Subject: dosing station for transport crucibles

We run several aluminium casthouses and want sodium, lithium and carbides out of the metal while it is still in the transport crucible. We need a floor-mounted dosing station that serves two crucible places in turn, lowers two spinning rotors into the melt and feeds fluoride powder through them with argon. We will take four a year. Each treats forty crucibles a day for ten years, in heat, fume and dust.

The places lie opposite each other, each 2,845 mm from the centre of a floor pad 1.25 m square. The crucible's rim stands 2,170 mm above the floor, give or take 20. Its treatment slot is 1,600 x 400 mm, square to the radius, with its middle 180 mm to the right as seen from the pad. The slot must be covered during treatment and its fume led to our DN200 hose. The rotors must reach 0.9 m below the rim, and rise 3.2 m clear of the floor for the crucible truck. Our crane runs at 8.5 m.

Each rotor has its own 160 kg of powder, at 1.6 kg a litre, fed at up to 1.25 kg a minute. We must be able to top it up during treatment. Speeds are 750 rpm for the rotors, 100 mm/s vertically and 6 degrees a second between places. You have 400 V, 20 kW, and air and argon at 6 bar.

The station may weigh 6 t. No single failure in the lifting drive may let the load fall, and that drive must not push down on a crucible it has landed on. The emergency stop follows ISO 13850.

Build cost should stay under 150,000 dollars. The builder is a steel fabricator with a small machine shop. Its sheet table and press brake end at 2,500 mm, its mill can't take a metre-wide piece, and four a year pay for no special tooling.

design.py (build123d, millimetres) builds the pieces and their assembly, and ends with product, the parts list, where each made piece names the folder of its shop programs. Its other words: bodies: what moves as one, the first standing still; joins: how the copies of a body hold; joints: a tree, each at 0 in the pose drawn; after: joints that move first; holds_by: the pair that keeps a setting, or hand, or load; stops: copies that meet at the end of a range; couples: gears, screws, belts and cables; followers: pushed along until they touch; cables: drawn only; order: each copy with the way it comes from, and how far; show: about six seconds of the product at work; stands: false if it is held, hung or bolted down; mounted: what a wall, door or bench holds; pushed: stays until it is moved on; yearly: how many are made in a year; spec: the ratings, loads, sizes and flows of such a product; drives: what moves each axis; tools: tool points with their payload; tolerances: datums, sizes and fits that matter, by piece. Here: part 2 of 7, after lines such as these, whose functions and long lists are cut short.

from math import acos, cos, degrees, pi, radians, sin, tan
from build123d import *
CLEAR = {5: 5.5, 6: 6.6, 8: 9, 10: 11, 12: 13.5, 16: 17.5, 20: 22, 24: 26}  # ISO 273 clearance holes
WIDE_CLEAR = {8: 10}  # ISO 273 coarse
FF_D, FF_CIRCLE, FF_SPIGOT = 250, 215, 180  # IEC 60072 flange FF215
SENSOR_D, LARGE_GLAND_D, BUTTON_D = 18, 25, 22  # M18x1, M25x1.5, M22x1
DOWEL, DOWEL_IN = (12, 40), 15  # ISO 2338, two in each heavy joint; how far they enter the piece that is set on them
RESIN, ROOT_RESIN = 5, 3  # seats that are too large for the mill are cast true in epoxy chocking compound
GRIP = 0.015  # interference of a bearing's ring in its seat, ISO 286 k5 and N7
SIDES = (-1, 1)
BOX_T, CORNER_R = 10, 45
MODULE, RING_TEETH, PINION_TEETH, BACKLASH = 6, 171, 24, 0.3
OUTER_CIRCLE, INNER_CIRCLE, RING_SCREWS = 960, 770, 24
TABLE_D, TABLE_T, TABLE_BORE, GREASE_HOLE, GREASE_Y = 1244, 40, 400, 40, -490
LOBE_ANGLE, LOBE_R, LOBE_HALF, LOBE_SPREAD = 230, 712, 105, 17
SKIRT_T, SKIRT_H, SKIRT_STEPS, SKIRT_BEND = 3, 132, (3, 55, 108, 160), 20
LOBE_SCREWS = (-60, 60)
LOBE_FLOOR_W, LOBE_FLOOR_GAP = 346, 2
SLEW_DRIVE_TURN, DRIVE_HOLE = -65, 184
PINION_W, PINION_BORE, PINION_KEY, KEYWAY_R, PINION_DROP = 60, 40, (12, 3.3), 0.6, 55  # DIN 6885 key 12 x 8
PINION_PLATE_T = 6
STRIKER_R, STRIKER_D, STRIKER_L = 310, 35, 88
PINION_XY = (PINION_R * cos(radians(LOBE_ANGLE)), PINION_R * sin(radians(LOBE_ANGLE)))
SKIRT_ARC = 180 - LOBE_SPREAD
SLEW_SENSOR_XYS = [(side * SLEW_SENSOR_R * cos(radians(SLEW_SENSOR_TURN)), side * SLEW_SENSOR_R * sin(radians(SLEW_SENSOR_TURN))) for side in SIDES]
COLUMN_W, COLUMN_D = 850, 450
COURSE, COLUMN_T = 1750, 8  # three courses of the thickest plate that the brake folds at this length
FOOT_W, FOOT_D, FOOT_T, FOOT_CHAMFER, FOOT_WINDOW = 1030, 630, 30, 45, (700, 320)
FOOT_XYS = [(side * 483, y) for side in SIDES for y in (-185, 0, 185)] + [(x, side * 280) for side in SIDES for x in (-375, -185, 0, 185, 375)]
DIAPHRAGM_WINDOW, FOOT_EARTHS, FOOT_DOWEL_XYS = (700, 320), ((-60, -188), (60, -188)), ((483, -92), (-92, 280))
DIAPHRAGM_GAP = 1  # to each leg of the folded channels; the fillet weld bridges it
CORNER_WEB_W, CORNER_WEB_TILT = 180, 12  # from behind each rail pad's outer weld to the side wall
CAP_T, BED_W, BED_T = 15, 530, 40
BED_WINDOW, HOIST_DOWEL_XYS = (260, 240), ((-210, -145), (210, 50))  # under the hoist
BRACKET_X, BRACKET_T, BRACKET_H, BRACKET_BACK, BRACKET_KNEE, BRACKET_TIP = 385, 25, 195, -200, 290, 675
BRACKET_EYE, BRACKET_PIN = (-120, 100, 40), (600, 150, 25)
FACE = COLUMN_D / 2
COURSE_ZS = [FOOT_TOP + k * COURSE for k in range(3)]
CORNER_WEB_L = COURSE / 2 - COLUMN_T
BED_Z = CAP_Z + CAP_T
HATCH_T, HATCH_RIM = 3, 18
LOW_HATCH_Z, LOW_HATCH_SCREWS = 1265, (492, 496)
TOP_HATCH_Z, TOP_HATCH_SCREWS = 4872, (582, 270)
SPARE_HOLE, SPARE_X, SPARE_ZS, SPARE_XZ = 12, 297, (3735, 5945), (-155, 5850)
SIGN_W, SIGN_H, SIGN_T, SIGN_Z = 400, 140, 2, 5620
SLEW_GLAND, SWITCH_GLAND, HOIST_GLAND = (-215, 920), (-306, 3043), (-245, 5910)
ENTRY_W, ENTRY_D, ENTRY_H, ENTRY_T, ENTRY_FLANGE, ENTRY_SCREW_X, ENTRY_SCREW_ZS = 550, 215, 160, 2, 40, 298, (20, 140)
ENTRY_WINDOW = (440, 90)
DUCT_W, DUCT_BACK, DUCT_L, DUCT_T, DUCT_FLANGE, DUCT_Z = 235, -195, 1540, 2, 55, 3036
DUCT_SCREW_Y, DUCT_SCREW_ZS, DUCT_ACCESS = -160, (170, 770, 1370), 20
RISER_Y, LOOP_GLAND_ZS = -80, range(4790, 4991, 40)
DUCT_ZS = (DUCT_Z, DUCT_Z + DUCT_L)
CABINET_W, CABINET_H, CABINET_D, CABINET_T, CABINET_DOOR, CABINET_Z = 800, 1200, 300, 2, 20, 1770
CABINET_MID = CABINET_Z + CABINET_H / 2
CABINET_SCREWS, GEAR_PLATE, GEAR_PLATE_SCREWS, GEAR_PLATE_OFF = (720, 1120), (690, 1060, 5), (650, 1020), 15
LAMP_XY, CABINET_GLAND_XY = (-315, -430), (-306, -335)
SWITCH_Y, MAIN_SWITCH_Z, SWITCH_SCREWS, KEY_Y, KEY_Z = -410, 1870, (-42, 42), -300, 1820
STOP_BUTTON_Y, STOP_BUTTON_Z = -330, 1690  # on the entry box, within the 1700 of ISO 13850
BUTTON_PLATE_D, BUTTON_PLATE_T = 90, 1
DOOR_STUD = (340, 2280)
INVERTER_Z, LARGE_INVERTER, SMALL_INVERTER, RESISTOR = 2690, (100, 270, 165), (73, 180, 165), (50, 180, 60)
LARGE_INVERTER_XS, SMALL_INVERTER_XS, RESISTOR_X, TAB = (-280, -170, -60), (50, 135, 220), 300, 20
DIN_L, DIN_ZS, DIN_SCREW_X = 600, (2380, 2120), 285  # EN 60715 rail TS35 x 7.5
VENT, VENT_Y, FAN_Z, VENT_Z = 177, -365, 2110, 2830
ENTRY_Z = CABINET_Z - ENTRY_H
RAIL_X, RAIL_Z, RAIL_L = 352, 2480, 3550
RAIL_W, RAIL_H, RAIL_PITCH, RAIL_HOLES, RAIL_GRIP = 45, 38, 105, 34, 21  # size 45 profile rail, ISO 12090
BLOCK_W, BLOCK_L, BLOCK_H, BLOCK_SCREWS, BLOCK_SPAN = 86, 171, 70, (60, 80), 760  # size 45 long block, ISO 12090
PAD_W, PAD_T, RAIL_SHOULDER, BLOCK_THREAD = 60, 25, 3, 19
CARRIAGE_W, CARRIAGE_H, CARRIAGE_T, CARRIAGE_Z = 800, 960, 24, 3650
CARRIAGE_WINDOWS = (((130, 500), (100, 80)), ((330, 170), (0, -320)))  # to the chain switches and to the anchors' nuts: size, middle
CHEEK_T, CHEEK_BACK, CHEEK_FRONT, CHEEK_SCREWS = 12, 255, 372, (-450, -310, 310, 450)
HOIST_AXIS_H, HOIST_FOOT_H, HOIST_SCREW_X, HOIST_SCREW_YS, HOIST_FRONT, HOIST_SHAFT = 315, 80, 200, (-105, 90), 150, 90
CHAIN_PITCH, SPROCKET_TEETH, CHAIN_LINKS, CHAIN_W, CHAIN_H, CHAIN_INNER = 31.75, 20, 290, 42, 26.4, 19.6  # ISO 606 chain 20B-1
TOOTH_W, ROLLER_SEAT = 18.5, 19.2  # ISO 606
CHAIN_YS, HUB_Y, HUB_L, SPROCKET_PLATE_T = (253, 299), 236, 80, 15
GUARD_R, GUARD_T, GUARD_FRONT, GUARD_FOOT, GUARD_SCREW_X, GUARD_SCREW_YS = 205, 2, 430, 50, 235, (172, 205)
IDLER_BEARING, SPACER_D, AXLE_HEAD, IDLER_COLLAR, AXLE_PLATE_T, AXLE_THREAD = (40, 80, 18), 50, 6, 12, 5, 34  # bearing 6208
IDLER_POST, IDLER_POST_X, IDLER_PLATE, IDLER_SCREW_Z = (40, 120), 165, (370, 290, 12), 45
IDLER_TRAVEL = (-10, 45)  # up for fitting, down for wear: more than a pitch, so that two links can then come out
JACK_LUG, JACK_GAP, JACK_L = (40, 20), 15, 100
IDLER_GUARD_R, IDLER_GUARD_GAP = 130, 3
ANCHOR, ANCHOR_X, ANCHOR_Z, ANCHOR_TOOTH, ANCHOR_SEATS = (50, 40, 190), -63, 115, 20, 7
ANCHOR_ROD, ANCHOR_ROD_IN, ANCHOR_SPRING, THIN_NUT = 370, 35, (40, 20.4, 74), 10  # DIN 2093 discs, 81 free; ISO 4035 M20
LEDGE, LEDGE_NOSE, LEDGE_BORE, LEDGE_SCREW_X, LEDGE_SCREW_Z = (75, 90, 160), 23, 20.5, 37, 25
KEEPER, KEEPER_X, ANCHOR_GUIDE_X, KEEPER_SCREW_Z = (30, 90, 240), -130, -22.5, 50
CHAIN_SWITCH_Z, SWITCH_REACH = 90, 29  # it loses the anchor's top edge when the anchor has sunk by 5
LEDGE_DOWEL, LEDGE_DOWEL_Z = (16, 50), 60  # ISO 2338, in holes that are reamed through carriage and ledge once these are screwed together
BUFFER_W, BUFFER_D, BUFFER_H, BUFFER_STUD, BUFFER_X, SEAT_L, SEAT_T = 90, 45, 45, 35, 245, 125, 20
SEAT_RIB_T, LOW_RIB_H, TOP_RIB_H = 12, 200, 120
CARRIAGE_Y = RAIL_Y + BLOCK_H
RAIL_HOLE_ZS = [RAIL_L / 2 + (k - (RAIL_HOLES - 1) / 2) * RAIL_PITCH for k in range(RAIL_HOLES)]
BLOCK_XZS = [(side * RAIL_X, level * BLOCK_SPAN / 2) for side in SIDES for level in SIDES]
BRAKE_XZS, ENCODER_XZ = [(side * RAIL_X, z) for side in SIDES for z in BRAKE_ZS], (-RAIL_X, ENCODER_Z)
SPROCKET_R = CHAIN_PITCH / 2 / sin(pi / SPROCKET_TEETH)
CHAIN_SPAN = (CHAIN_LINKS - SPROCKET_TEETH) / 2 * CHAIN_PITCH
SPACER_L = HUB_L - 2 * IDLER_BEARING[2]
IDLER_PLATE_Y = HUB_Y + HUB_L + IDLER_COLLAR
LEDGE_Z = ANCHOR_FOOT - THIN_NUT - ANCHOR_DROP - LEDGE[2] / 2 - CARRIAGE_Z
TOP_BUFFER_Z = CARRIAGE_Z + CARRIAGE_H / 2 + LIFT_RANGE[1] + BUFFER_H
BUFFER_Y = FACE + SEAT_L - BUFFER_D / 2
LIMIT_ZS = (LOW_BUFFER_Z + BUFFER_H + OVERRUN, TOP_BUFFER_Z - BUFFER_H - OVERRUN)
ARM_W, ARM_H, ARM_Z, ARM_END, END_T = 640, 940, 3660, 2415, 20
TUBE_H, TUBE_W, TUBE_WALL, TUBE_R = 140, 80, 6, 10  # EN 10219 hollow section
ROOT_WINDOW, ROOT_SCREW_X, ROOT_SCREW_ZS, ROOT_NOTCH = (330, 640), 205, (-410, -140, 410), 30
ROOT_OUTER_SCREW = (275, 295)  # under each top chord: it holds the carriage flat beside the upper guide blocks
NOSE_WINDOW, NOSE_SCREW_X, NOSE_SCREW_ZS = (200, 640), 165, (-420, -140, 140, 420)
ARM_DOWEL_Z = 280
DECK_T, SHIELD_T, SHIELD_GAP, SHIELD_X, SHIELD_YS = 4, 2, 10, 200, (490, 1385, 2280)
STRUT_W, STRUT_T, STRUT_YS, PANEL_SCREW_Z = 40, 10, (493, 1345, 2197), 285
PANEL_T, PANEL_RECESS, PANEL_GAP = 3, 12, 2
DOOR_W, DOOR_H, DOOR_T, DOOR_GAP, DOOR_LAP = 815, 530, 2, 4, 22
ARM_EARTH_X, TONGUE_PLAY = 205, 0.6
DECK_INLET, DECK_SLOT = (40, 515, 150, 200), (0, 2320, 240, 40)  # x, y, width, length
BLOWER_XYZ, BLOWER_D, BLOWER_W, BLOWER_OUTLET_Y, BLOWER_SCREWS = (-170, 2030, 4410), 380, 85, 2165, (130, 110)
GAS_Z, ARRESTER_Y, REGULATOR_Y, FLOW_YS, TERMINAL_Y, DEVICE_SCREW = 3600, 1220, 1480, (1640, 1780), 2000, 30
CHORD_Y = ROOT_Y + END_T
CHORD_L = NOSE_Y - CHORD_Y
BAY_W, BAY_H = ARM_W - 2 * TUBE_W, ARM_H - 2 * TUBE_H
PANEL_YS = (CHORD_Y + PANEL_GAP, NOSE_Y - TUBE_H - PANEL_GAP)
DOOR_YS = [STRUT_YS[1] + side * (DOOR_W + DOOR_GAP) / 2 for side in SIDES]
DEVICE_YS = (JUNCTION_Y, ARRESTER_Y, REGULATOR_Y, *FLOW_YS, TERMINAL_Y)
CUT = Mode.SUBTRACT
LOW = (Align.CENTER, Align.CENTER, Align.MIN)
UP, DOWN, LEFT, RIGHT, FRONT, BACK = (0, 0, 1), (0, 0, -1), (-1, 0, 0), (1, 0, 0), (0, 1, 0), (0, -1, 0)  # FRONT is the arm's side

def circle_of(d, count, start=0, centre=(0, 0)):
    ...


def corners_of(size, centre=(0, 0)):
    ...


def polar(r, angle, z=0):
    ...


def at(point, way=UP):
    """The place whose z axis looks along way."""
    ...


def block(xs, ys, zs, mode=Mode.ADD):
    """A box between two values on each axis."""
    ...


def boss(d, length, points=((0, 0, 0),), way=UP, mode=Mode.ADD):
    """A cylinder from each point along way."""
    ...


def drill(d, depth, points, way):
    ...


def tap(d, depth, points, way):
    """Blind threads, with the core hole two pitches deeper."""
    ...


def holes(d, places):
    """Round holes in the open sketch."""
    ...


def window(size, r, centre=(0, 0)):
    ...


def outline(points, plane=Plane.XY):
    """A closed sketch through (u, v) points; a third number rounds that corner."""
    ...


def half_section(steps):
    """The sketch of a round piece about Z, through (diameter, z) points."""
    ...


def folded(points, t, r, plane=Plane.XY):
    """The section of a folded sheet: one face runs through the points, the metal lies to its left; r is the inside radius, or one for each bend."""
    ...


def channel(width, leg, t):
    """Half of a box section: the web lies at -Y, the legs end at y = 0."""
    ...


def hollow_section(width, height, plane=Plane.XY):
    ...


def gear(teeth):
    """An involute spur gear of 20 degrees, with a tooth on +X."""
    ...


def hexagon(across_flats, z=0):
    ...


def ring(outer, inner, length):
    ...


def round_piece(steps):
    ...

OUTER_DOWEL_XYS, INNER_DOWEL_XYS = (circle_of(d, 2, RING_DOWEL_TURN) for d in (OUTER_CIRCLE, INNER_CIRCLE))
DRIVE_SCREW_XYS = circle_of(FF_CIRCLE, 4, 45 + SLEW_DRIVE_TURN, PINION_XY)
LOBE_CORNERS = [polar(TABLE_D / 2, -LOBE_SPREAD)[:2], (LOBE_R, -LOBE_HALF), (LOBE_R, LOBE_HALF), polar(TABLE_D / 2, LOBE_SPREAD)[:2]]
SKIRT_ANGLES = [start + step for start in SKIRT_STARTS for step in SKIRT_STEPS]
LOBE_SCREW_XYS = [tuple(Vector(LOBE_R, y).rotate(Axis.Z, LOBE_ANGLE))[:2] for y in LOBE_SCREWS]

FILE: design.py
def make_turntable():
    first, left, right, last = LOBE_CORNERS
    with BuildPart() as table:
        with BuildSketch():
            Circle(TABLE_D / 2)
            add(outline([(0, 0), first, (*left, SKIRT_BEND), (*right, SKIRT_BEND), last]), rotation=LOBE_ANGLE)
            Circle(TABLE_BORE / 2, mode=CUT)
            holes(DRIVE_HOLE, [PINION_XY])  # clear of the drive's spigot, so that the backlash is set within its screw holes
            holes(GREASE_HOLE, [(0, GREASE_Y)])
            holes(24, FOOT_XYS)
            holes(SENSOR_D, SLEW_SENSOR_XYS)
            holes(DOWEL[0], [*INNER_DOWEL_XYS, *FOOT_DOWEL_XYS])
            holes(STRIKER_D, [(STRIKER_R, 0)])
        extrude(amount=TABLE_T)
        tap(12, 26, [(*xy, TABLE_T) for xy in DRIVE_SCREW_XYS], DOWN)
        tap(16, 28, circle_of(INNER_CIRCLE, RING_SCREWS), UP)
        for angle in SKIRT_ANGLES:
            tap(6, 16, [polar(TABLE_D / 2, angle, TABLE_T / 2)], polar(-1, angle))
        tap(6, 16, [(*xy, TABLE_T / 2) for xy in LOBE_SCREW_XYS], polar(-1, LOBE_ANGLE))
    return table.part


def make_skirt():
    with BuildPart() as skirt:
        revolve(half_section([(TABLE_D, 0), (TABLE_D + 2 * SKIRT_T, 0), (TABLE_D + 2 * SKIRT_T, SKIRT_H), (TABLE_D, SKIRT_H)]), revolution_arc=SKIRT_ARC)
        for angle in SKIRT_STEPS:
            drill(CLEAR[6], 3 * SKIRT_T, [polar(TABLE_D / 2 - SKIRT_T, angle, SKIRT_H - TABLE_T / 2)], polar(1, angle))
    return skirt.part


def make_lobe_skirt():
    first, left, right, last = (Vector(*corner) for corner in LOBE_CORNERS)
    points = [last + (right - last).normalized() * 4, right, left, first + (left - first).normalized() * 4]
    with BuildPart() as skirt:
        extrude(folded([(p.X, p.Y) for p in points], SKIRT_T, SKIRT_BEND), SKIRT_H)
        drill(CLEAR[6], SKIRT_T, [(LOBE_R, y, SKIRT_H - TABLE_T / 2) for y in LOBE_SCREWS], RIGHT)
    return skirt.part


def make_lobe_floor():
    """Keeps fingers from the pinion"""
    first, left, right, last = LOBE_CORNERS
    with BuildPart() as floor:
        with BuildSketch():
            add(outline([first, (*left, SKIRT_BEND), (*right, SKIRT_BEND), last]))
            Circle(TABLE_D / 2 + LOBE_FLOOR_GAP, mode=CUT)
            Rectangle(2 * TABLE_D, LOBE_FLOOR_W, mode=Mode.INTERSECT)
        extrude(amount=SKIRT_T)
    return floor.part


def make_slew_gearmotor():
    """Flange face on z = 0, terminal box and plug toward -Y."""
    off = (12, 0)
    with BuildPart() as case:
        boss(FF_SPIGOT, 4, way=DOWN)
        revolve(half_section([(0, 0), (FF_D, 0), (FF_D, 15), (160, 15), (140, 66), (0, 66)]))
        with BuildSketch(Plane.XY.offset(65)):
            with Locations(off):
                RectangleRounded(276, 216, 30)
                with GridLocations(160, 206, 2, 2):
                    RectangleRounded(26, 34, 8)
                with GridLocations(270, 110, 2, 2):
                    RectangleRounded(26, 22, 8)
        extrude(amount=182)
        block((-65, 90), (-118, 118), (130, 150))
        extrude(outline([(-108, 70), (-122, 130), (-122, 150), (-108, 240), (108, 240), (122, 150), (122, 130), (108, 70)], Plane.YZ.offset(off[0])), 30, both=True)
        block((off[0] - 32, off[0] + 32), (-87, 87), (247, 335))
        with BuildSketch(Plane.XY.offset(247)):
            with Locations(off):
                RectangleRounded(282, 226, 34)
        extrude(amount=16)
        with BuildSketch(Plane.XY.offset(263)):
            with Locations(off):
                RectangleRounded(190, 160, 24)
                with GridLocations(90, 152, 2, 2):
                    RectangleRounded(18, 26, 6)
        extrude(amount=87)
        with BuildSketch(Plane.XY.offset(350)):
            with Locations(off):
                RectangleRounded(210, 176, 22)
        extrude(amount=12)
        boss(16, 7, [(*xy, 263) for xy in corners_of((242, 186), off) + corners_of((120, 196), off)])
        boss(13, 6, [(*xy, 362) for xy in corners_of((178, 144), off)])
        with BuildSketch(Plane.XY.offset(362)):
            Circle(60)
            with PolarLocations(62, 16):
                Rectangle(18, 5)
        extrude(amount=120)
        revolve(half_section([(0, 482), (126, 482), (126, 590, 10), (116, 594), (116, 698, 16), (80, 698), (78, 704), (0, 704)]))
        block((-45, 45), (-122, -50), (385, 490))
        block((-48, 48), (-128, -112), (395, 493))
        boss(8, 3, [(x, -128, z) for x, z in corners_of((80, 82), (0, 444))], BACK)
        block((-20, 20), (50, 85), (390, 430))
        with Locations(at((-10, -50, 660), BACK)):
            add(round_piece([(0, 0), (32, 0), (32, 40), (26, 44), (26, 62), (14, 85), (0, 85)]))
        with Locations(Location((-140, -20, 295), (90, 0, 0))):
            Torus(24, 7)
        boss(20, 30, [(-128, -20, 250)])
        drill(50.1, 154, [(0, 0, -4)], UP)
        drill(110, 50, [(0, 0, 100)], UP)
        drill(CLEAR[12], 15, circle_of(FF_CIRCLE, 4, 45), UP)
    return case.part


def keyed_shaft(d, length, key, collar, collar_l, wheel_d, centre):
    """A gearmotor's output: its end looks along -Z from the shoulder at z = 0, with a key on +X and a DIN 332 thread in its centre."""
    with BuildPart() as shaft:
        boss(d, length, way=DOWN)
        block((0, d / 2 + key[1] - 0.3), (-key[0] / 2, key[0] / 2), (-length + 4, -4))
        boss(collar, collar_l + 46)
        boss(wheel_d, 46, [(0, 0, collar_l)])
        drill(*centre, [(0, 0, -length)], UP)
    return shaft.part


def make_slew_shaft():
    return keyed_shaft(PINION_BORE, PINION_W - 0.2, PINION_KEY, 50, PINION_DROP + 102, 106, (16, 36))


def make_pinion():
    with BuildPart() as pinion:
        extrude(gear(PINION_TEETH), PINION_W)
        revolve(half_section([(0, 0), (PINION_BORE + 2, 0), (PINION_BORE, 1), (PINION_BORE, PINION_W - 1), (PINION_BORE + 2, PINION_W), (0, PINION_W)]), mode=CUT)
        with BuildSketch():
            RectangleRounded(PINION_BORE / 2 + PINION_KEY[1], PINION_KEY[0], KEYWAY_R, align=(Align.MIN, Align.CENTER))
        extrude(amount=PINION_W, mode=CUT)
    return pinion.part


def make_pinion_plate():
    return ring(60, CLEAR[16], PINION_PLATE_T)


# ================================================================ column
HOIST_SCREW_XYS = [(side * HOIST_SCREW_X, y) for side in SIDES for y in HOIST_SCREW_YS]
GUARD_SCREW_XYS = [(side * GUARD_SCREW_X, y) for side in SIDES for y in GUARD_SCREW_YS]
HATCH_SCREW_XZS = corners_of(LOW_HATCH_SCREWS, (0, LOW_HATCH_Z)) + corners_of(TOP_HATCH_SCREWS, (0, TOP_HATCH_Z))
ENTRY_SCREW_XZS = [(side * ENTRY_SCREW_X, ENTRY_Z + z) for side in SIDES for z in ENTRY_SCREW_ZS]
CABINET_SCREW_XZS = corners_of(CABINET_SCREWS, (0, CABINET_MID))
DUCT_SCREW_HEIGHTS = [z + step for z in DUCT_ZS for step in DUCT_SCREW_ZS]
BACK_HOLES = ((8, HATCH_SCREW_XZS + ENTRY_SCREW_XZS + CABINET_SCREW_XZS), (SPARE_HOLE, [(side * SPARE_X, z) for side in SIDES for z in SPARE_ZS] + [SPARE_XZ]),
              (20, [SLEW_GLAND, SWITCH_GLAND]), (32, [HOIST_GLAND]))
BACK_WINDOWS = [((0, z), (size[0] - 50, size[1] - 50)) for z, size in ((LOW_HATCH_Z, LOW_HATCH_SCREWS), (TOP_HATCH_Z, TOP_HATCH_SCREWS))] + [((0, ENTRY_Z + ENTRY_H / 2), ENTRY_WINDOW)]


def foot_sketch():
    with BuildSketch() as plan:
        Rectangle(FOOT_W, FOOT_D)
        chamfer(plan.vertices(), FOOT_CHAMFER)
        window(FOOT_WINDOW, 60)
        holes(CLEAR[24], FOOT_XYS)
        holes(DOWEL[0], FOOT_DOWEL_XYS)
    return plan.sketch


def make_foot_plate():
    with BuildPart() as foot:
        extrude(foot_sketch(), FOOT_T)
        drill(8, FOOT_T, FOOT_EARTHS, UP)
    return foot.part


def make_foot_bed():
    """Takes up the welded foot's warp, so that its screws don't bend the turntable"""
    with BuildPart() as bed:
        extrude(foot_sketch(), RESIN)
    return bed.part


def back_channel(course):
    """One course of the column's back, with the openings that fall in it."""
    base = COURSE_ZS[course]
    within = lambda z: base < z < base + COURSE
    with BuildPart() as back:
        extrude(channel(COLUMN_W, FACE, COLUMN_T), COURSE)
        for d, places in BACK_HOLES:
            if here := [(x, -FACE, z - base) for x, z in places if within(z)]:
                drill(d, COLUMN_T, here, FRONT)
        if here := [(COLUMN_W / 2, DUCT_SCREW_Y, z - base) for z in DUCT_SCREW_HEIGHTS if within(z)]:
            drill(8, COLUMN_T, here, LEFT)
        for (x, z), size in BACK_WINDOWS:
            if within(z):
                with BuildSketch(Plane.XZ.offset(FACE)):
                    with Locations((x, z - base)):
                        RectangleRounded(*size, 30)
                extrude(amount=-COLUMN_T, mode=CUT)
        if here := [(COLUMN_W / 2, RISER_Y, z - base) for z in LOOP_GLAND_ZS if within(z)]:
            drill(LARGE_GLAND_D, COLUMN_T, here, LEFT)
    return back.part


def make_lower_back():
    return back_channel(0)


def make_middle_back():
    return back_channel(1)


def make_upper_back():
    return back_channel(2)


def front_channel(course):
    """One course of the column's front; a threaded hole takes a lift limit switch"""
    with BuildPart() as front:
        extrude(channel(COLUMN_W, FACE, COLUMN_T), COURSE)
        for z in LIMIT_ZS:
            if 0 < z - COURSE_ZS[course] < COURSE:
                drill(SENSOR_D, COLUMN_T, [(0, -FACE, z - COURSE_ZS[course])], FRONT)
    return front.part


def make_lower_front():
    return front_channel(0)


def make_middle_front():
    return front_channel(1)


def make_upper_front():
    return front_channel(2)


def make_diaphragm():
    """Stiffens the walls behind the rails; two of the four back the seams between the courses"""
    with BuildPart() as plate:
        with BuildSketch():
            RectangleRounded(COLUMN_W - 2 * (COLUMN_T + DIAPHRAGM_GAP), COLUMN_D - 2 * COLUMN_T, CORNER_R - COLUMN_T + 5)
            window(DIAPHRAGM_WINDOW, 60)
        extrude(amount=COLUMN_T)
    return plate.part


def make_corner_web():
    """Welded all round in the open front channel; it leads the guide blocks' load past the column's round corner"""
    with BuildPart() as web:
        Box(COLUMN_T, CORNER_WEB_W, CORNER_WEB_L, align=LOW)
        drill(10, COLUMN_T, [(-COLUMN_T / 2, 0, CORNER_WEB_L / 2)], RIGHT)  # vent for welding
    return web.part


def make_column_cap():
    with BuildPart() as cap:
        with BuildSketch():
            RectangleRounded(COLUMN_W, COLUMN_D, CORNER_R)
            window(BED_WINDOW, 40)
        extrude(amount=CAP_T)
    return cap.part


def make_hoist_bed():
    with BuildPart() as bed:
        with BuildSketch():
            Rectangle(BED_W, COLUMN_D)
            window(BED_WINDOW, 40)
            holes(24, HOIST_SCREW_XYS)
            holes(DOWEL[0], HOIST_DOWEL_XYS)
        extrude(amount=BED_T)
        tap(8, 16, [(*xy, BED_T) for xy in GUARD_SCREW_XYS], DOWN)
    return bed.part


def make_top_bracket():
    """The eye lifts the column; the arm hangs from the tip while the hoist is serviced."""
    with BuildPart() as bracket:
        extrude(outline([(BRACKET_BACK, 0), (BRACKET_KNEE, 0), (BRACKET_TIP, 85, 30), (BRACKET_TIP, BRACKET_H + 20, 80), (BRACKET_BACK, BRACKET_H - 10, 140)], Plane.YZ), BRACKET_T)
        for y, z, d in (BRACKET_EYE, BRACKET_PIN):
            drill(d, BRACKET_T, [(0, y, z)], RIGHT)
    return bracket.part


def make_rail_pad():
    with BuildPart() as pad:
        with BuildSketch():
            Rectangle(PAD_W, PAD_T, align=(Align.CENTER, Align.MIN))
        extrude(amount=RAIL_L)
        drill(12, PAD_T, [(0, 0, z) for z in RAIL_HOLE_ZS], FRONT)
    return pad.part


def make_rail_bed():
    """Sets round the foot of a rail that a gauge holds straight and parallel, and so gives it a true seat and two shoulders"""
    with BuildPart() as bed:
        block((-PAD_W / 2, PAD_W / 2), (-RESIN, RAIL_SHOULDER), (0, RAIL_L))
        block((-RAIL_W / 2, RAIL_W / 2), (0, RAIL_SHOULDER), (0, RAIL_L), CUT)
        drill(CLEAR[12], RESIN, [(0, 0, z) for z in RAIL_HOLE_ZS], BACK)
    return bed.part


def make_buffer_seat():
    with BuildPart() as seat:
        block((-BUFFER_W / 2, BUFFER_W / 2), (0, SEAT_L), (0, SEAT_T))
        drill(12, SEAT_T, [(0, BUFFER_Y - FACE, 0)], UP)
    return seat.part


def make_low_seat_rib():
    """Under a seat; spreads its buffer's load over the column's wall"""
    with BuildPart() as rib:
        extrude(outline([(0, 0), (SEAT_L - 5, 0), (SEAT_L - 5, 15), (15, LOW_RIB_H), (0, LOW_RIB_H)], Plane.YZ), SEAT_RIB_T / 2, both=True)
    return rib.part


def make_top_seat_rib():
    """Beside a seat, from the column's cap down behind the carriage"""
    top = BED_Z - TOP_BUFFER_Z
    with BuildPart() as rib:
        extrude(outline([(0, -TOP_RIB_H), (15, -TOP_RIB_H), (BLOCK_H, 0), (SEAT_L, 0), (SEAT_L, SEAT_T), (15, top), (0, top)], Plane.YZ), SEAT_RIB_T / 2, both=True)
    return rib.part


def make_buffer():
    with BuildPart() as buffer:
        with BuildSketch():
            RectangleRounded(BUFFER_W, BUFFER_D, 6)
        extrude(amount=BUFFER_H)
        boss(12, BUFFER_STUD, way=DOWN)
    return buffer.part


def hatch(screws):
    with BuildPart() as cover:
        with BuildSketch(Plane.XZ):
            RectangleRounded(screws[0] + 2 * HATCH_RIM, screws[1] + 2 * HATCH_RIM, 6)
            holes(CLEAR[8], corners_of(screws))
        extrude(amount=HATCH_T)
    return cover.part


def make_lower_hatch():
    return hatch(LOW_HATCH_SCREWS)


def make_upper_hatch():
    return hatch(TOP_HATCH_SCREWS)


def make_name_plate():
    with BuildPart() as sign:
        with BuildSketch(Plane.XZ):
            RectangleRounded(SIGN_W, SIGN_H, 3)
        extrude(amount=SIGN_T)
    return sign.part


def make_entry_box():
    half, flange = ENTRY_W / 2 - ENTRY_T, ENTRY_W / 2 + ENTRY_FLANGE
    with BuildPart() as box:
        extrude(folded([(flange, 0), (half, 0), (half, ENTRY_T - ENTRY_D), (-half, ENTRY_T - ENTRY_D), (-half, 0), (-flange, 0)], ENTRY_T, ENTRY_T), ENTRY_H)
        drill(CLEAR[8], ENTRY_T, [(x, 0, z - ENTRY_Z) for x, z in ENTRY_SCREW_XZS], BACK)
        drill(BUTTON_D + 0.5, ENTRY_T, [(half, STOP_BUTTON_Y + FACE, STOP_BUTTON_Z - ENTRY_Z)], RIGHT)
    return box.part


def make_entry_floor():
    half, depth = ENTRY_W / 2 - ENTRY_T, ENTRY_D - ENTRY_T
    with BuildPart() as floor:
        extrude(outline([(half, 0), (-half, 0), (-half, -depth, 3), (half, -depth, 3)]), ENTRY_T)
    return floor.part


def make_duct():
    """Open toward the arm, for the hanging loop of cables and hoses; in two lengths for the brake"""
    with BuildPart() as duct:
        extrude(folded([(0, DUCT_BACK + DUCT_FLANGE), (0, DUCT_BACK), (DUCT_W, DUCT_BACK), (DUCT_W, FACE)], DUCT_T, DUCT_T), DUCT_L)
        drill(CLEAR[8], DUCT_T, [(0, DUCT_SCREW_Y, z) for z in DUCT_SCREW_ZS], RIGHT)
        drill(DUCT_ACCESS, DUCT_T, [(DUCT_W, DUCT_SCREW_Y, z) for z in DUCT_SCREW_ZS], LEFT)
    return duct.part


def make_duct_end():
    back, side = DUCT_BACK + DUCT_T, DUCT_W - DUCT_T
    with BuildPart() as end:
        extrude(outline([(DUCT_T, back, 3), (side, back, 3), (side, FACE), (DUCT_T, FACE)]), DUCT_T)
    return end.part


# ================================================================ lift
CARRIAGE_BLOCK_XZS = [xz for centre in BLOCK_XZS + BRAKE_XZS + [ENCODER_XZ] for xz in corners_of(BLOCK_SCREWS, centre)]
ROOT_SCREW_XZS = [(side * ROOT_SCREW_X, z) for side in SIDES for z in ROOT_SCREW_ZS] + [(side * ROOT_OUTER_SCREW[0], ROOT_OUTER_SCREW[1]) for side in SIDES]
ROOT_DOWEL_XZS = [(side * ROOT_SCREW_X, ARM_DOWEL_Z) for side in SIDES]
ANCHOR_SCREW_XZS = [(ANCHOR_X + LEDGE_SCREW_X, LEDGE_Z + level * LEDGE_SCREW_Z) for level in SIDES] + [(x, ANCHOR_Z + level * KEEPER_SCREW_Z) for x in (ANCHOR_GUIDE_X, KEEPER_X) for level in SIDES]
LEDGE_DOWEL_XZS = [(ANCHOR_X + LEDGE_SCREW_X, LEDGE_Z + level * LEDGE_DOWEL_Z) for level in SIDES]
IDLER_SCREW_XZS = corners_of((2 * IDLER_POST_X, 2 * IDLER_SCREW_Z))


def rail_section(play=0.0):
    half, waist, top = RAIL_W / 2 + play, RAIL_W / 2 - 5 + play, RAIL_H + play
    right = [(half, 0), (half, 12), (waist, 17), (waist, 23), (half, 28), (half, top - 4), (half - 4, top)]
    return outline(right + [(-x, y) for x, y in right[::-1]])


def make_rail():
    with BuildPart() as rail:
        extrude(rail_section(), RAIL_L)
        drill(14, RAIL_H, [(0, 0, z) for z in RAIL_HOLE_ZS], FRONT)
        drill(20, RAIL_H, [(0, RAIL_GRIP, z) for z in RAIL_HOLE_ZS], FRONT)
    return rail.part


def make_guide_block():
    with BuildPart() as guide:
        block((-BLOCK_W / 2, BLOCK_W / 2), (9.5, BLOCK_H), (-64, 64))
        block((1 - BLOCK_W / 2, BLOCK_W / 2 - 1), (10.5, BLOCK_H - 2), (-BLOCK_L / 2, BLOCK_L / 2))
        for level in SIDES:  # end seals
            block((-BLOCK_W / 2, BLOCK_W / 2), (RAIL_SHOULDER + 2, BLOCK_H - 1), (level * (BLOCK_L / 2 - 12), level * BLOCK_L / 2))
        extrude(rail_section(0.05), BLOCK_L, both=True, mode=CUT)
        drill(10, BLOCK_THREAD, [(x, BLOCK_H, z) for x, z in corners_of(BLOCK_SCREWS)], BACK)
    return guide.part


def make_rail_brake():
    """Two on each rail; springs set its wedges when the air is let off"""
    with BuildPart() as brake:
        block((-BLOCK_W / 2, BLOCK_W / 2), (9.5, BLOCK_H), (-70, 70))
        boss(38, 60, [(x, 49, 70) for x in (-BLOCK_W / 2 + 20, BLOCK_W / 2 - 20)])
        extrude(rail_section(0.1), BLOCK_L, both=True, mode=CUT)
        drill(10, BLOCK_THREAD, [(x, BLOCK_H, z) for x, z in corners_of(BLOCK_SCREWS)], BACK)
    return brake.part

def make_rail_encoder():
    """Reads the scale in the rail, so that the carriage's own speed is known"""
    with BuildPart() as head:
        block((-BLOCK_W / 2, BLOCK_W / 2), (9.5, BLOCK_H), (-55, 55))
        boss(14, 20, [(BLOCK_W / 2 - 10, 52, -55)], DOWN)
        extrude(rail_section(0.3), BLOCK_L, both=True, mode=CUT)
        drill(10, BLOCK_THREAD, [(x, BLOCK_H, z) for x, z in corners_of(BLOCK_SCREWS)], BACK)
    return head.part


def make_carriage():
    """Ground flat on both faces."""
    with BuildPart() as plate:
        with BuildSketch(Plane.XZ):
            Rectangle(CARRIAGE_W, CARRIAGE_H)
            holes(CLEAR[10], CARRIAGE_BLOCK_XZS)
            holes(20, [(x, z + ARM_Z - CARRIAGE_Z) for x, z in ROOT_SCREW_XZS])
            holes(CLEAR[16], ANCHOR_SCREW_XZS)
            holes(LEDGE_DOWEL[0], LEDGE_DOWEL_XZS)
            holes(DOWEL[0], [(x, z + ARM_Z - CARRIAGE_Z) for x, z in ROOT_DOWEL_XZS])
            for size, centre in CARRIAGE_WINDOWS:
                window(size, 40, centre)
        extrude(amount=-CARRIAGE_T)
        for side in SIDES:
            tap(8, 16, [(side * CARRIAGE_W / 2, CARRIAGE_T / 2, z) for z in CHEEK_SCREWS], (-side, 0, 0))
    return plate.part


def make_cheek():
    """Keeps dust and splashes off the guide blocks."""
    with BuildPart() as cheek:
        with BuildSketch(Plane.YZ):
            with Locations(((CHEEK_BACK + CHEEK_FRONT) / 2, 0)):
                Rectangle(CHEEK_FRONT - CHEEK_BACK, CARRIAGE_H)
            holes(CLEAR[8], [(CARRIAGE_Y + CARRIAGE_T / 2, z) for z in CHEEK_SCREWS])
        extrude(amount=CHEEK_T)
    return cheek.part


ROLLER_X, ROLLER_ZS = -SPROCKET_R - ANCHOR_X, [(k - (ANCHOR_SEATS - 1) / 2) * CHAIN_PITCH for k in range(ANCHOR_SEATS)]


def make_chain_anchor():
    """One for each chain: the rollers lie in round seats between its teeth, and the carriage hangs from its rod"""
    face, end = -ANCHOR[0] / 2, ANCHOR[2] / 2
    with BuildPart() as anchor:
        with BuildSketch(Plane.XZ):
            with Locations((face - ANCHOR_TOOTH / 2, 0)):
                Rectangle(ANCHOR_TOOTH, ANCHOR[2])
            with Locations(*[(ROLLER_X - ANCHOR_TOOTH / 2, z) for z in ROLLER_ZS]):
                SlotCenterToCenter(ANCHOR_TOOTH, ROLLER_SEAT, mode=CUT)
        extrude(amount=TOOTH_W / 2, both=True)
        Box(*ANCHOR)
        tap(20, ANCHOR_ROD_IN + 5, [(0, 0, -end)], UP)
    return anchor.part


def make_anchor_ledge():
    """The anchors' rods pass through it and carry it on their springs; their nuts share the load between the chains"""
    with BuildPart() as ledge:
        block((-LEDGE_NOSE, LEDGE[0] - LEDGE_NOSE), (-LEDGE[1], 0), (-LEDGE[2] / 2, LEDGE[2] / 2))
        drill(LEDGE_BORE, LEDGE[2], [(0, y - CARRIAGE_Y, -LEDGE[2] / 2) for y in CHAIN_YS], UP)
        tap(16, 30, [(LEDGE_SCREW_X, 0, level * LEDGE_SCREW_Z) for level in SIDES], BACK)
        drill(LEDGE_DOWEL[0], LEDGE[1], [(LEDGE_SCREW_X, 0, level * LEDGE_DOWEL_Z) for level in SIDES], BACK)
    return ledge.part


def make_anchor_spring():
    return ring(*ANCHOR_SPRING)


def make_chain_keeper():
    """Holds the chains in the anchors' teeth; it goes in after them"""
    with BuildPart() as keeper:
        block((-KEEPER[0] / 2, KEEPER[0] / 2), (-KEEPER[1], 0), (-KEEPER[2] / 2, KEEPER[2] / 2))
        tap(16, 30, [(0, 0, level * KEEPER_SCREW_Z) for level in SIDES], BACK)
    return keeper.part


def make_anchor_guide():
    """Backs both anchors and holds their switches"""
    with BuildPart() as guide:
        add(make_chain_keeper())
        drill(SENSOR_D, KEEPER[0], [(KEEPER[0] / 2, y - CARRIAGE_Y, CHAIN_SWITCH_Z) for y in CHAIN_YS], LEFT)
    return guide.part


def make_hoist_gearmotor():
    """Output axis along Y through the origin, feet below."""
    foot, back, rise = -HOIST_AXIS_H, -190, 40
    with BuildPart() as case:
        with BuildSketch(Plane.XZ.offset(-HOIST_FRONT)):
            with Locations((0, (foot + 205) / 2)):
                Rectangle(336, 205 - foot)
        extrude(amount=HOIST_FRONT - back)
        block((-190, 190), (back, back + 28), (foot, 205))
        block((-212, 212), (-120, HOIST_FRONT), (150, 230))
        block((-212, 212), (back + 14, HOIST_FRONT), (140, 185))
        block((-200, 200), (back + 14, HOIST_FRONT), (-105, 30))
        for y in (-35, HOIST_FRONT - 22):
            block((-212, 212), (y, y + 22), (foot, 150))
        for y in HOIST_SCREW_YS:
            block((-232, 232), (y - 55, y + 55), (foot, foot + HOIST_FOOT_H))
        drill(26, HOIST_FOOT_H, [(*xy, foot) for xy in HOIST_SCREW_XYS], UP)
        drill(DOWEL[0], DOWEL_IN + 2, [(*xy, foot) for xy in HOIST_DOWEL_XYS], UP)
        for d, y, length in ((300, back, 110), (320, -285, 22), (250, -300, 100)):
            boss(d, length, [(0, y, rise)], BACK)
        boss(60, 50, [(0, -215, 175)])
        boss(40, 110, [(x, back, z) for x, z in circle_of(290, 4, 45, (0, rise))], BACK)
        with Locations(Location((0, -215, 270), (90, 0, 0))):
            Torus(39, 11)
        block((-112, 75), (-610, -400), (-110, 130))
        block((-130, 90), (-585, -400), (100, 142))
        block((-124, 85), (-585, -400), (-30, 20))
        block((-114, -112), (-571, -505), (33, 66))  # rating plate
        block((-135, 95), (-615, -420), (-120, -90))
        for y in (-420, -500, -610):
            block((-130, 90), (y, y + 20), (-110, 125))
        with BuildSketch(Plane.XZ.offset(610)):
            with Locations((0, rise - 8)):
                Circle(82)
                with PolarLocations(86, 24):
                    Rectangle(22, 6)
        extrude(amount=195)
        with Locations(at((0, -800, rise - 8), BACK)):
            add(round_piece([(0, 0), (200, 0), (200, 135, 30), (136, 135), (136, 205, 8), (0, 205)]))
        block((-172, -70), (-810, -680), (-45, 62))
        block((-178, -160), (-813, -677), (-42, 65))
        boss(9, 3, [(-178, y, z) for y, z in corners_of((118, 89), (-745, 11.5))], LEFT)
        block((-190, -140), (-720, -655), (-115, -45))
        boss(10, 140, [(85, -900, rise)], RIGHT)
        with BuildSketch(Plane.XY.offset(rise - 8)):  # the bail of the brake's hand release
            with Locations((84, -950)):
                Circle(5)
        revolve(axis=Axis((0, 0, rise - 8), FRONT), revolution_arc=180)
        boss(12, 45, [(side * 84, -912, rise - 8) for side in SIDES], BACK)
        drill(110.1, 150, [(0, HOIST_FRONT, 0)], BACK)
        drill(260, 50, [(0, HOIST_FRONT - 100, 0)], BACK)
    return case.part


def make_hoist_shaft():
    return keyed_shaft(HOIST_SHAFT, HUB_L - 0.2, (25, 5.4), 110, HUB_Y - HOIST_FRONT + 102, 256, (24, 50))


def sprocket_body():
    """Two rows of teeth on one hub, along Z from its inner face."""
    with BuildPart() as wheel:
        boss(2 * SPROCKET_R - CHAIN_H, HUB_L)
        for y in CHAIN_YS:
            with BuildSketch(Plane.XY.offset(y - HUB_Y - TOOTH_W / 2)):
                Circle(SPROCKET_R + 6)
                with PolarLocations(SPROCKET_R, SPROCKET_TEETH):
                    Circle(ROLLER_SEAT / 2, mode=CUT)
            extrude(amount=TOOTH_W)
    return wheel.part


def make_drive_sprocket():
    with BuildPart() as wheel:
        add(sprocket_body())
        Hole(HOIST_SHAFT / 2)
        block((0, HOIST_SHAFT / 2 + 5.4), (-12.5, 12.5), (0, HUB_L), CUT)
    return wheel.part


def make_sprocket_plate():
    return ring(120, CLEAR[24], SPROCKET_PLATE_T)


def make_idler_sprocket():
    with BuildPart() as wheel:
        add(sprocket_body())
        Hole(IDLER_BEARING[1] / 2 - 5)
        drill(IDLER_BEARING[1] - GRIP, IDLER_BEARING[2], [(0, 0, 0), (0, 0, HUB_L - IDLER_BEARING[2])], UP)
    return wheel.part


def make_chain():
    with BuildPart() as chain:
        with BuildSketch(Plane.XZ):
            SlotCenterToCenter(CHAIN_SPAN, 2 * SPROCKET_R + CHAIN_H, rotation=90)
            SlotCenterToCenter(CHAIN_SPAN, 2 * SPROCKET_R - CHAIN_H, rotation=90, mode=CUT)
        extrude(amount=CHAIN_W / 2, both=True)
        with BuildSketch(Plane.XZ):
            SlotCenterToCenter(CHAIN_SPAN, 2 * SPROCKET_R + 14, rotation=90)
        extrude(amount=CHAIN_INNER / 2, both=True, mode=CUT)
    return chain.part


AXLE_SEAT = HUB_L + IDLER_COLLAR - 2
AXLE_L = HUB_L + IDLER_COLLAR + IDLER_PLATE[2] - 0.5
IDLER_AXLE = [(SPACER_D - 1, -AXLE_HEAD), (SPACER_D, 0.5 - AXLE_HEAD), (SPACER_D, 0), (IDLER_BEARING[0], 0), (IDLER_BEARING[0], AXLE_SEAT), (IDLER_BEARING[0] - 0.2, AXLE_SEAT + 1),
              (IDLER_BEARING[0] - 0.2, AXLE_L - 1), (IDLER_BEARING[0] - 2, AXLE_L)]


def make_idler_axle():
    with BuildPart() as axle:
        revolve(half_section([(0, -AXLE_HEAD), *IDLER_AXLE, (0, AXLE_L)]))
        tap(16, AXLE_THREAD, [(0, 0, AXLE_L)], DOWN)
    return axle.part


def make_idler_spacer():
    return ring(SPACER_D, IDLER_BEARING[0] + 2, SPACER_L)


def make_idler_collar():
    return ring(SPACER_D, IDLER_BEARING[0] + 2, IDLER_COLLAR)


def make_axle_plate():
    return ring(SPACER_D, CLEAR[16], AXLE_PLATE_T)


def make_jack_lug():
    """Its screw bears under a post and draws the idler plate down"""
    with BuildPart() as lug:
        Box(JACK_LUG[0], *JACK_LUG, align=LOW)
        Hole(6)
    return lug.part


def make_idler_post():
    with BuildPart() as post:
        block((-IDLER_POST[0] / 2, IDLER_POST[0] / 2), (0, IDLER_PLATE_Y - FACE), (-IDLER_POST[1] / 2, IDLER_POST[1] / 2))
        tap(12, 28, [(0, IDLER_PLATE_Y - FACE, level * IDLER_SCREW_Z) for level in SIDES], BACK)
    return post.part


def make_idler_plate():
    """Slides on its slots to tension the chains"""
    with BuildPart() as plate:
        with BuildSketch(Plane.XZ):
            RectangleRounded(*IDLER_PLATE[:2], 15)
            Circle(IDLER_BEARING[0] / 2, mode=CUT)
            with Locations(*[(x, z + sum(IDLER_TRAVEL) / 2) for x, z in IDLER_SCREW_XZS]):
                SlotCenterToCenter(IDLER_TRAVEL[1] - IDLER_TRAVEL[0], CLEAR[12], rotation=90, mode=CUT)
        extrude(amount=-IDLER_PLATE[2])
    return plate.part


def make_idler_guard():
    """With the idler plate, it shuts in the chains' lower nip, which is within a hand's reach"""
    r = IDLER_GUARD_R
    with BuildPart() as guard:
        extrude(folded([(-r, r), (-r, -r), (r, -r), (r, r)], GUARD_T, r - 10, Plane.XZ), IDLER_PLATE_Y - FACE - IDLER_GUARD_GAP)
    return guard.part


GUARD_L = GUARD_FRONT - HOIST_FRONT - 2


def make_hoist_guard():
    """An arch over the sprocket, with a foot on each side; its origin lies on the hoist bed."""
    half, top, toe = GUARD_R - GUARD_T, HOIST_AXIS_H + GUARD_R - GUARD_T, GUARD_R + GUARD_FOOT
    with BuildPart() as guard:
        section = [(-toe, 0), (-half, 0), (-half, top), (half, top), (half, 0), (toe, 0)]
        extrude(folded(section, GUARD_T, (GUARD_T, half - 10, half - 10, GUARD_T), Plane.XZ), -GUARD_L)
        drill(CLEAR[8], GUARD_T, [(x, y - GUARD_FRONT + GUARD_L, 0) for x, y in GUARD_SCREW_XYS], UP)
    return guard.part


def make_guard_front():
    half, top = GUARD_R - GUARD_T, HOIST_AXIS_H + GUARD_R - GUARD_T
    with BuildPart() as front:
        extrude(outline([(-half, 5), (half, 5), (half, top, half - 10), (-half, top, half - 10)], Plane.XZ), GUARD_T)
    return front.part


# ================================================================ cabinet; devices stand on y = 0 and reach toward -Y
DEVICE_TABS = [(x, INVERTER_Z + level * (size[1] / 2 + TAB)) for size, xs in ((LARGE_INVERTER, LARGE_INVERTER_XS), (SMALL_INVERTER, SMALL_INVERTER_XS), (RESISTOR, (RESISTOR_X,))) for x in xs for level in SIDES]
DIN_SCREW_XZS = [(side * DIN_SCREW_X, z) for z in DIN_ZS for side in SIDES]
CABINET_BODY = CABINET_D - CABINET_DOOR


def make_cabinet():
    half, high, t = CABINET_W / 2, CABINET_H / 2, CABINET_T
    y = SWITCH_Y + FACE
    with BuildPart() as body:
        block((-half, half), (-CABINET_BODY, 0), (-high, high))
        block((t - half, half - t), (t - CABINET_BODY, -t), (t - high, high - t), CUT)
        block((20 - half, half - 20), (-CABINET_BODY, -t), (20 - high, high - 20), CUT)
        block((-240, 240), (-195, -25), (-high, t - high), CUT)
        drill(CLEAR[8], t, [(x, 0, z) for x, z in corners_of(CABINET_SCREWS)], BACK)
        studs = [(x, -t, z) for x, z in corners_of(GEAR_PLATE_SCREWS)]
        boss(18, GEAR_PLATE_OFF, studs, BACK)
        drill(8, GEAR_PLATE_OFF, studs, BACK)
        for x, roof_y in (LAMP_XY, CABINET_GLAND_XY):
            boss(32, 10, [(x, roof_y + FACE, high)], DOWN)
            drill(20, 10, [(x, roof_y + FACE, high)], DOWN)
        block((half - 8, half), (y - 52, y + 52), (MAIN_SWITCH_Z - CABINET_MID - 52, MAIN_SWITCH_Z - CABINET_MID + 52))
        boss(40, 8, [(half, KEY_Y + FACE, KEY_Z - CABINET_MID)], LEFT)
        block((half - 8, half), (y - 33, y + 33), (MAIN_SWITCH_Z - CABINET_MID - 33, MAIN_SWITCH_Z - CABINET_MID + 33), CUT)
        drill(5, 8, [(half, y, MAIN_SWITCH_Z - CABINET_MID + z) for z in SWITCH_SCREWS], LEFT)
        drill(BUTTON_D, 8, [(half, KEY_Y + FACE, KEY_Z - CABINET_MID)], LEFT)
        for z in (FAN_Z, VENT_Z):
            block((half - t, half), (VENT_Y + FACE - VENT / 2, VENT_Y + FACE + VENT / 2), (z - CABINET_MID - VENT / 2, z - CABINET_MID + VENT / 2), CUT)
    return body.part


def make_cabinet_door():
    half, high = CABINET_W / 2 - 2, CABINET_H / 2 - 2
    with BuildPart() as door:
        block((-half, half), (-CABINET_DOOR, 0), (-high, high))
        fillet(door.faces().sort_by(Axis.Y)[0].edges(), 4)
        block((3 - half, half - 3), (2 - CABINET_DOOR, 0), (3 - high, high - 3), CUT)
        block((-378, -350), (-CABINET_DOOR - 8, -CABINET_DOOR), (-72, 42))
        boss(16, 6, [(-364, -CABINET_DOOR - 8, -35)], BACK)
        boss(8, CABINET_DOOR - 2, [(DOOR_STUD[0], 0, DOOR_STUD[1] - CABINET_MID)], BACK)
    return door.part


def make_gear_plate():
    with BuildPart() as plate:
        with BuildSketch(Plane.XZ):
            RectangleRounded(*GEAR_PLATE[:2], 5)
            holes(WIDE_CLEAR[8], corners_of(GEAR_PLATE_SCREWS))
            holes(5, [(x, z - CABINET_MID) for x, z in DEVICE_TABS + DIN_SCREW_XZS])
        extrude(amount=-GEAR_PLATE[2])
    return plate.part


def make_inverter(width, height, depth):
    with BuildPart() as unit:
        block((-width / 2, width / 2), (-depth, 0), (-height / 2, height / 2))
        block((-width / 2, width / 2), (-3, 0), (-height / 2 - TAB - 10, height / 2 + TAB + 10))
        block((8 - width / 2, width / 2 - 8), (-depth - 8, -depth), (height / 2 - 80, height / 2 - 12))
        block((8 - width / 2, width / 2 - 8), (-depth + 1, -depth + 29), (-height / 2 - 10, -height / 2))
        for x in range(6 - width // 2, width // 2 - 8, 8):
            block((x, x + 5), (-55, -6), (-height / 2, height / 2), CUT)
        drill(CLEAR[5], 3, [(0, 0, level * (height / 2 + TAB)) for level in SIDES], BACK)
    return unit.part


def make_din_rail():
    with BuildPart() as rail:
        extrude(outline([(0, -13.5), (0, 13.5), (-6.5, 13.5), (-6.5, 17.5), (-7.5, 17.5), (-7.5, 12.5), (-1, 12.5), (-1, -12.5), (-7.5, -12.5), (-7.5, -17.5), (-6.5, -17.5), (-6.5, -13.5)], Plane.YZ), DIN_L / 2, both=True)
        drill(CLEAR[5], 1, [(side * DIN_SCREW_X, 0, 0) for side in SIDES], BACK)
    return rail.part


def make_din_device(width, height, depth):
    with BuildPart() as unit:
        block((-width / 2, width / 2), (-0.7 * depth, -3), (-height / 2, height / 2))
        block((-width / 2, width / 2), (-depth, -3), (-0.3 * height, 0.3 * height))
        block((-width / 2, width / 2), (-7.5, -6.5), (-17.5, 17.5), CUT)
        block((-width / 2, width / 2), (-6.5, -3), (-16.8, 16.8), CUT)
    return unit.part


def make_air_filter(depth=20):
    """A louvred filter that snaps into the cabinet's side"""
    half = VENT / 2 - 0.2
    with BuildPart() as vent:
        block((0, 6), (-102, 102), (-102, 102))
        block((-depth, 0), (-half, half), (-half, half))
        block((-CABINET_T - 4, -CABINET_T), (-half - 0.7, half + 0.7), (-15, 15))
        block((-depth, 3), (2 - half, half - 2), (2 - half, half - 2), CUT)
        for z in range(-75, 76, 15):
            block((3, 6), (-82, 82), (z - 4, z + 4), CUT)
    return vent.part


def make_filter_fan():
    with BuildPart() as fan:
        add(make_air_filter(60))
        boss(60, 38, [(-60, 0, 0)], RIGHT)
        with BuildSketch(Plane.YZ.offset(-60)):
            with PolarLocations(VENT / 4 - 1, 4):
                Rectangle(VENT / 2, 10)
        extrude(amount=5)
    return fan.part


def make_main_switch():
    with BuildPart() as switch:
        block((-75, 0), (-32, 32), (-32, 32))
        block((0, 4), (-50, 50), (-50, 50))
        boss(60, 14, [(4, 0, 0)], RIGHT)
        block((18, 40), (-7, 7), (-30, 30))
        drill(CLEAR[5], 4, [(0, 0, z) for z in SWITCH_SCREWS], RIGHT)
    return switch.part


def make_stop_button():
    return round_piece([(0, -40), (BUTTON_D, -40), (BUTTON_D, 0), (30, 0), (30, 18), (40, 22), (40, 34, 6), (0, 34)])


def make_button_plate():
    """The stop button's yellow background"""
    return ring(BUTTON_PLATE_D, BUTTON_D + 0.5, BUTTON_PLATE_T)


def make_button_nut():
    with BuildPart() as nut:
        extrude(hexagon(27), 6)
        Hole(BUTTON_D / 2)
    return nut.part


def make_key_switch():
    with BuildPart() as switch:
        boss(BUTTON_D, 40, way=DOWN)
        boss(30, 14)
        block((-1.5, 1.5), (-11, 11), (14, 36))
    return switch.part


def make_signal_lamp():
    return round_piece([(0, -10), (20, -10), (20, 0), (70, 0), (70, 8), (48, 12), (48, 255, 4), (0, 255)])


# ================================================================ arm
NOSE_SCREW_XZS = [(side * NOSE_SCREW_X, z) for side in SIDES for z in NOSE_SCREW_ZS]
NOSE_DOWEL_XZS = [(side * NOSE_SCREW_X, ARM_DOWEL_Z) for side in SIDES]
PANEL_SCREW_YZS = [(y, level * PANEL_SCREW_Z) for y in STRUT_YS for level in SIDES]
DEVICE_SCREW_YZS = [(y, GAS_Z - ARM_Z + level * DEVICE_SCREW) for y in DEVICE_YS for level in SIDES]
SHIELD_XYS = [(side * SHIELD_X, y) for side in SIDES for y in SHIELD_YS]
BLOWER_OUTLET = (BLOWER_XYZ[0] + BLOWER_W / 2, BLOWER_OUTLET_Y)
BLOWER_SCREW_XYS = corners_of(BLOWER_SCREWS, BLOWER_OUTLET)


def root_sketch():
    with BuildSketch(Plane.XZ) as sketch:
        Rectangle(ARM_W, ARM_H)
        window(ROOT_WINDOW, 40)
        holes(CLEAR[20], ROOT_SCREW_XZS)
        holes(DOWEL[0], ROOT_DOWEL_XZS)
        holes(ROOT_NOTCH, [(x, z + CARRIAGE_Z - ARM_Z) for x, z in CARRIAGE_BLOCK_XZS if abs(x) < RAIL_X])  # room for the block screws' heads
    return sketch.sketch


def make_root_flange():
    with BuildPart() as flange:
        extrude(root_sketch(), END_T, dir=FRONT)
        drill(8, END_T, [(ARM_EARTH_X, 0, 0)], FRONT)
    return flange.part


def make_root_bed():
    """Takes up the welded flange's warp, so that its screws don't bend the ground carriage"""
    with BuildPart() as bed:
        extrude(root_sketch(), ROOT_RESIN, dir=FRONT)
    return bed.part


def make_nose_plate():
    with BuildPart() as plate:
        with BuildSketch(Plane.XZ):
            Rectangle(ARM_W, ARM_H)
            window(NOSE_WINDOW, 40)
            holes(16, NOSE_SCREW_XZS)
            holes(DOWEL[0], NOSE_DOWEL_XZS)
        extrude(amount=-END_T)
    return plate.part


def make_chord():
    with BuildPart() as chord:
        extrude(hollow_section(TUBE_W, TUBE_H, Plane.XZ), -CHORD_L)
        drill(6, TUBE_WALL, [(0, CHORD_L / 2, TUBE_H / 2)], DOWN)  # vent for welding
    return chord.part


def make_arm_post():
    with BuildPart() as post:
        extrude(hollow_section(TUBE_W, TUBE_H), BAY_H)
        drill(6, TUBE_WALL, [(TUBE_W / 2, 0, BAY_H / 2)], LEFT)  # vent for welding
    return post.part


def make_panel_strut():
    with BuildPart() as strut:
        with BuildSketch():
            Rectangle(STRUT_T, STRUT_W)
        extrude(amount=BAY_H / 2, both=True)
        drill(8, STRUT_T, [(-STRUT_T / 2, 0, level * PANEL_SCREW_Z) for level in SIDES], RIGHT)
    return strut.part


def make_deck():
    with BuildPart() as deck:
        with BuildSketch():
            with Locations((0, CHORD_Y + CHORD_L / 2)):
                Rectangle(BAY_W, CHORD_L)
            for x, y, *size in (DECK_INLET, DECK_SLOT):
                window(size, 15, (x, y))
            window((BLOWER_W - 6, 84), 5, BLOWER_OUTLET)
            holes(CLEAR[8], BLOWER_SCREW_XYS)
        extrude(amount=DECK_T)
    return deck.part


def make_arm_floor():
    with BuildPart() as floor:
        with BuildSketch():
            with Locations((0, CHORD_Y + CHORD_L / 2)):
                Rectangle(BAY_W, CHORD_L)
            holes(CLEAR[8], SHIELD_XYS)
        extrude(amount=DECK_T)
    return floor.part


def make_heat_shield():
    with BuildPart() as shield:
        with BuildSketch():
            with Locations((0, CHORD_Y + CHORD_L / 2)):
                RectangleRounded(ARM_W, CHORD_L, 5)
            holes(CLEAR[8], SHIELD_XYS)
        extrude(amount=SHIELD_T)
    return shield.part


def make_shield_spacer():
    return ring(18, 8.4, SHIELD_GAP + TUBE_R)


def panel_sketch():
    with BuildSketch(Plane.YZ) as sketch:
        with Locations((sum(PANEL_YS) / 2, 0)):
            Rectangle(PANEL_YS[1] - PANEL_YS[0], BAY_H - 2 * PANEL_GAP)
        holes(CLEAR[8], PANEL_SCREW_YZS)
    return sketch.sketch


def make_door_panel():
    with BuildPart() as panel:
        extrude(panel_sketch(), PANEL_T)
        with BuildSketch(Plane.YZ):
            with Locations(*[(y, 0) for y in DOOR_YS]):
                RectangleRounded(DOOR_W - 2 * DOOR_LAP, DOOR_H - 2 * DOOR_LAP, 15)
        extrude(amount=PANEL_T, mode=CUT)
    return panel.part


def make_gas_panel():
    with BuildPart() as panel:
        extrude(panel_sketch(), PANEL_T)
        drill(CLEAR[6], PANEL_T, [(0, y, z) for y, z in DEVICE_SCREW_YZS], RIGHT)
    return panel.part
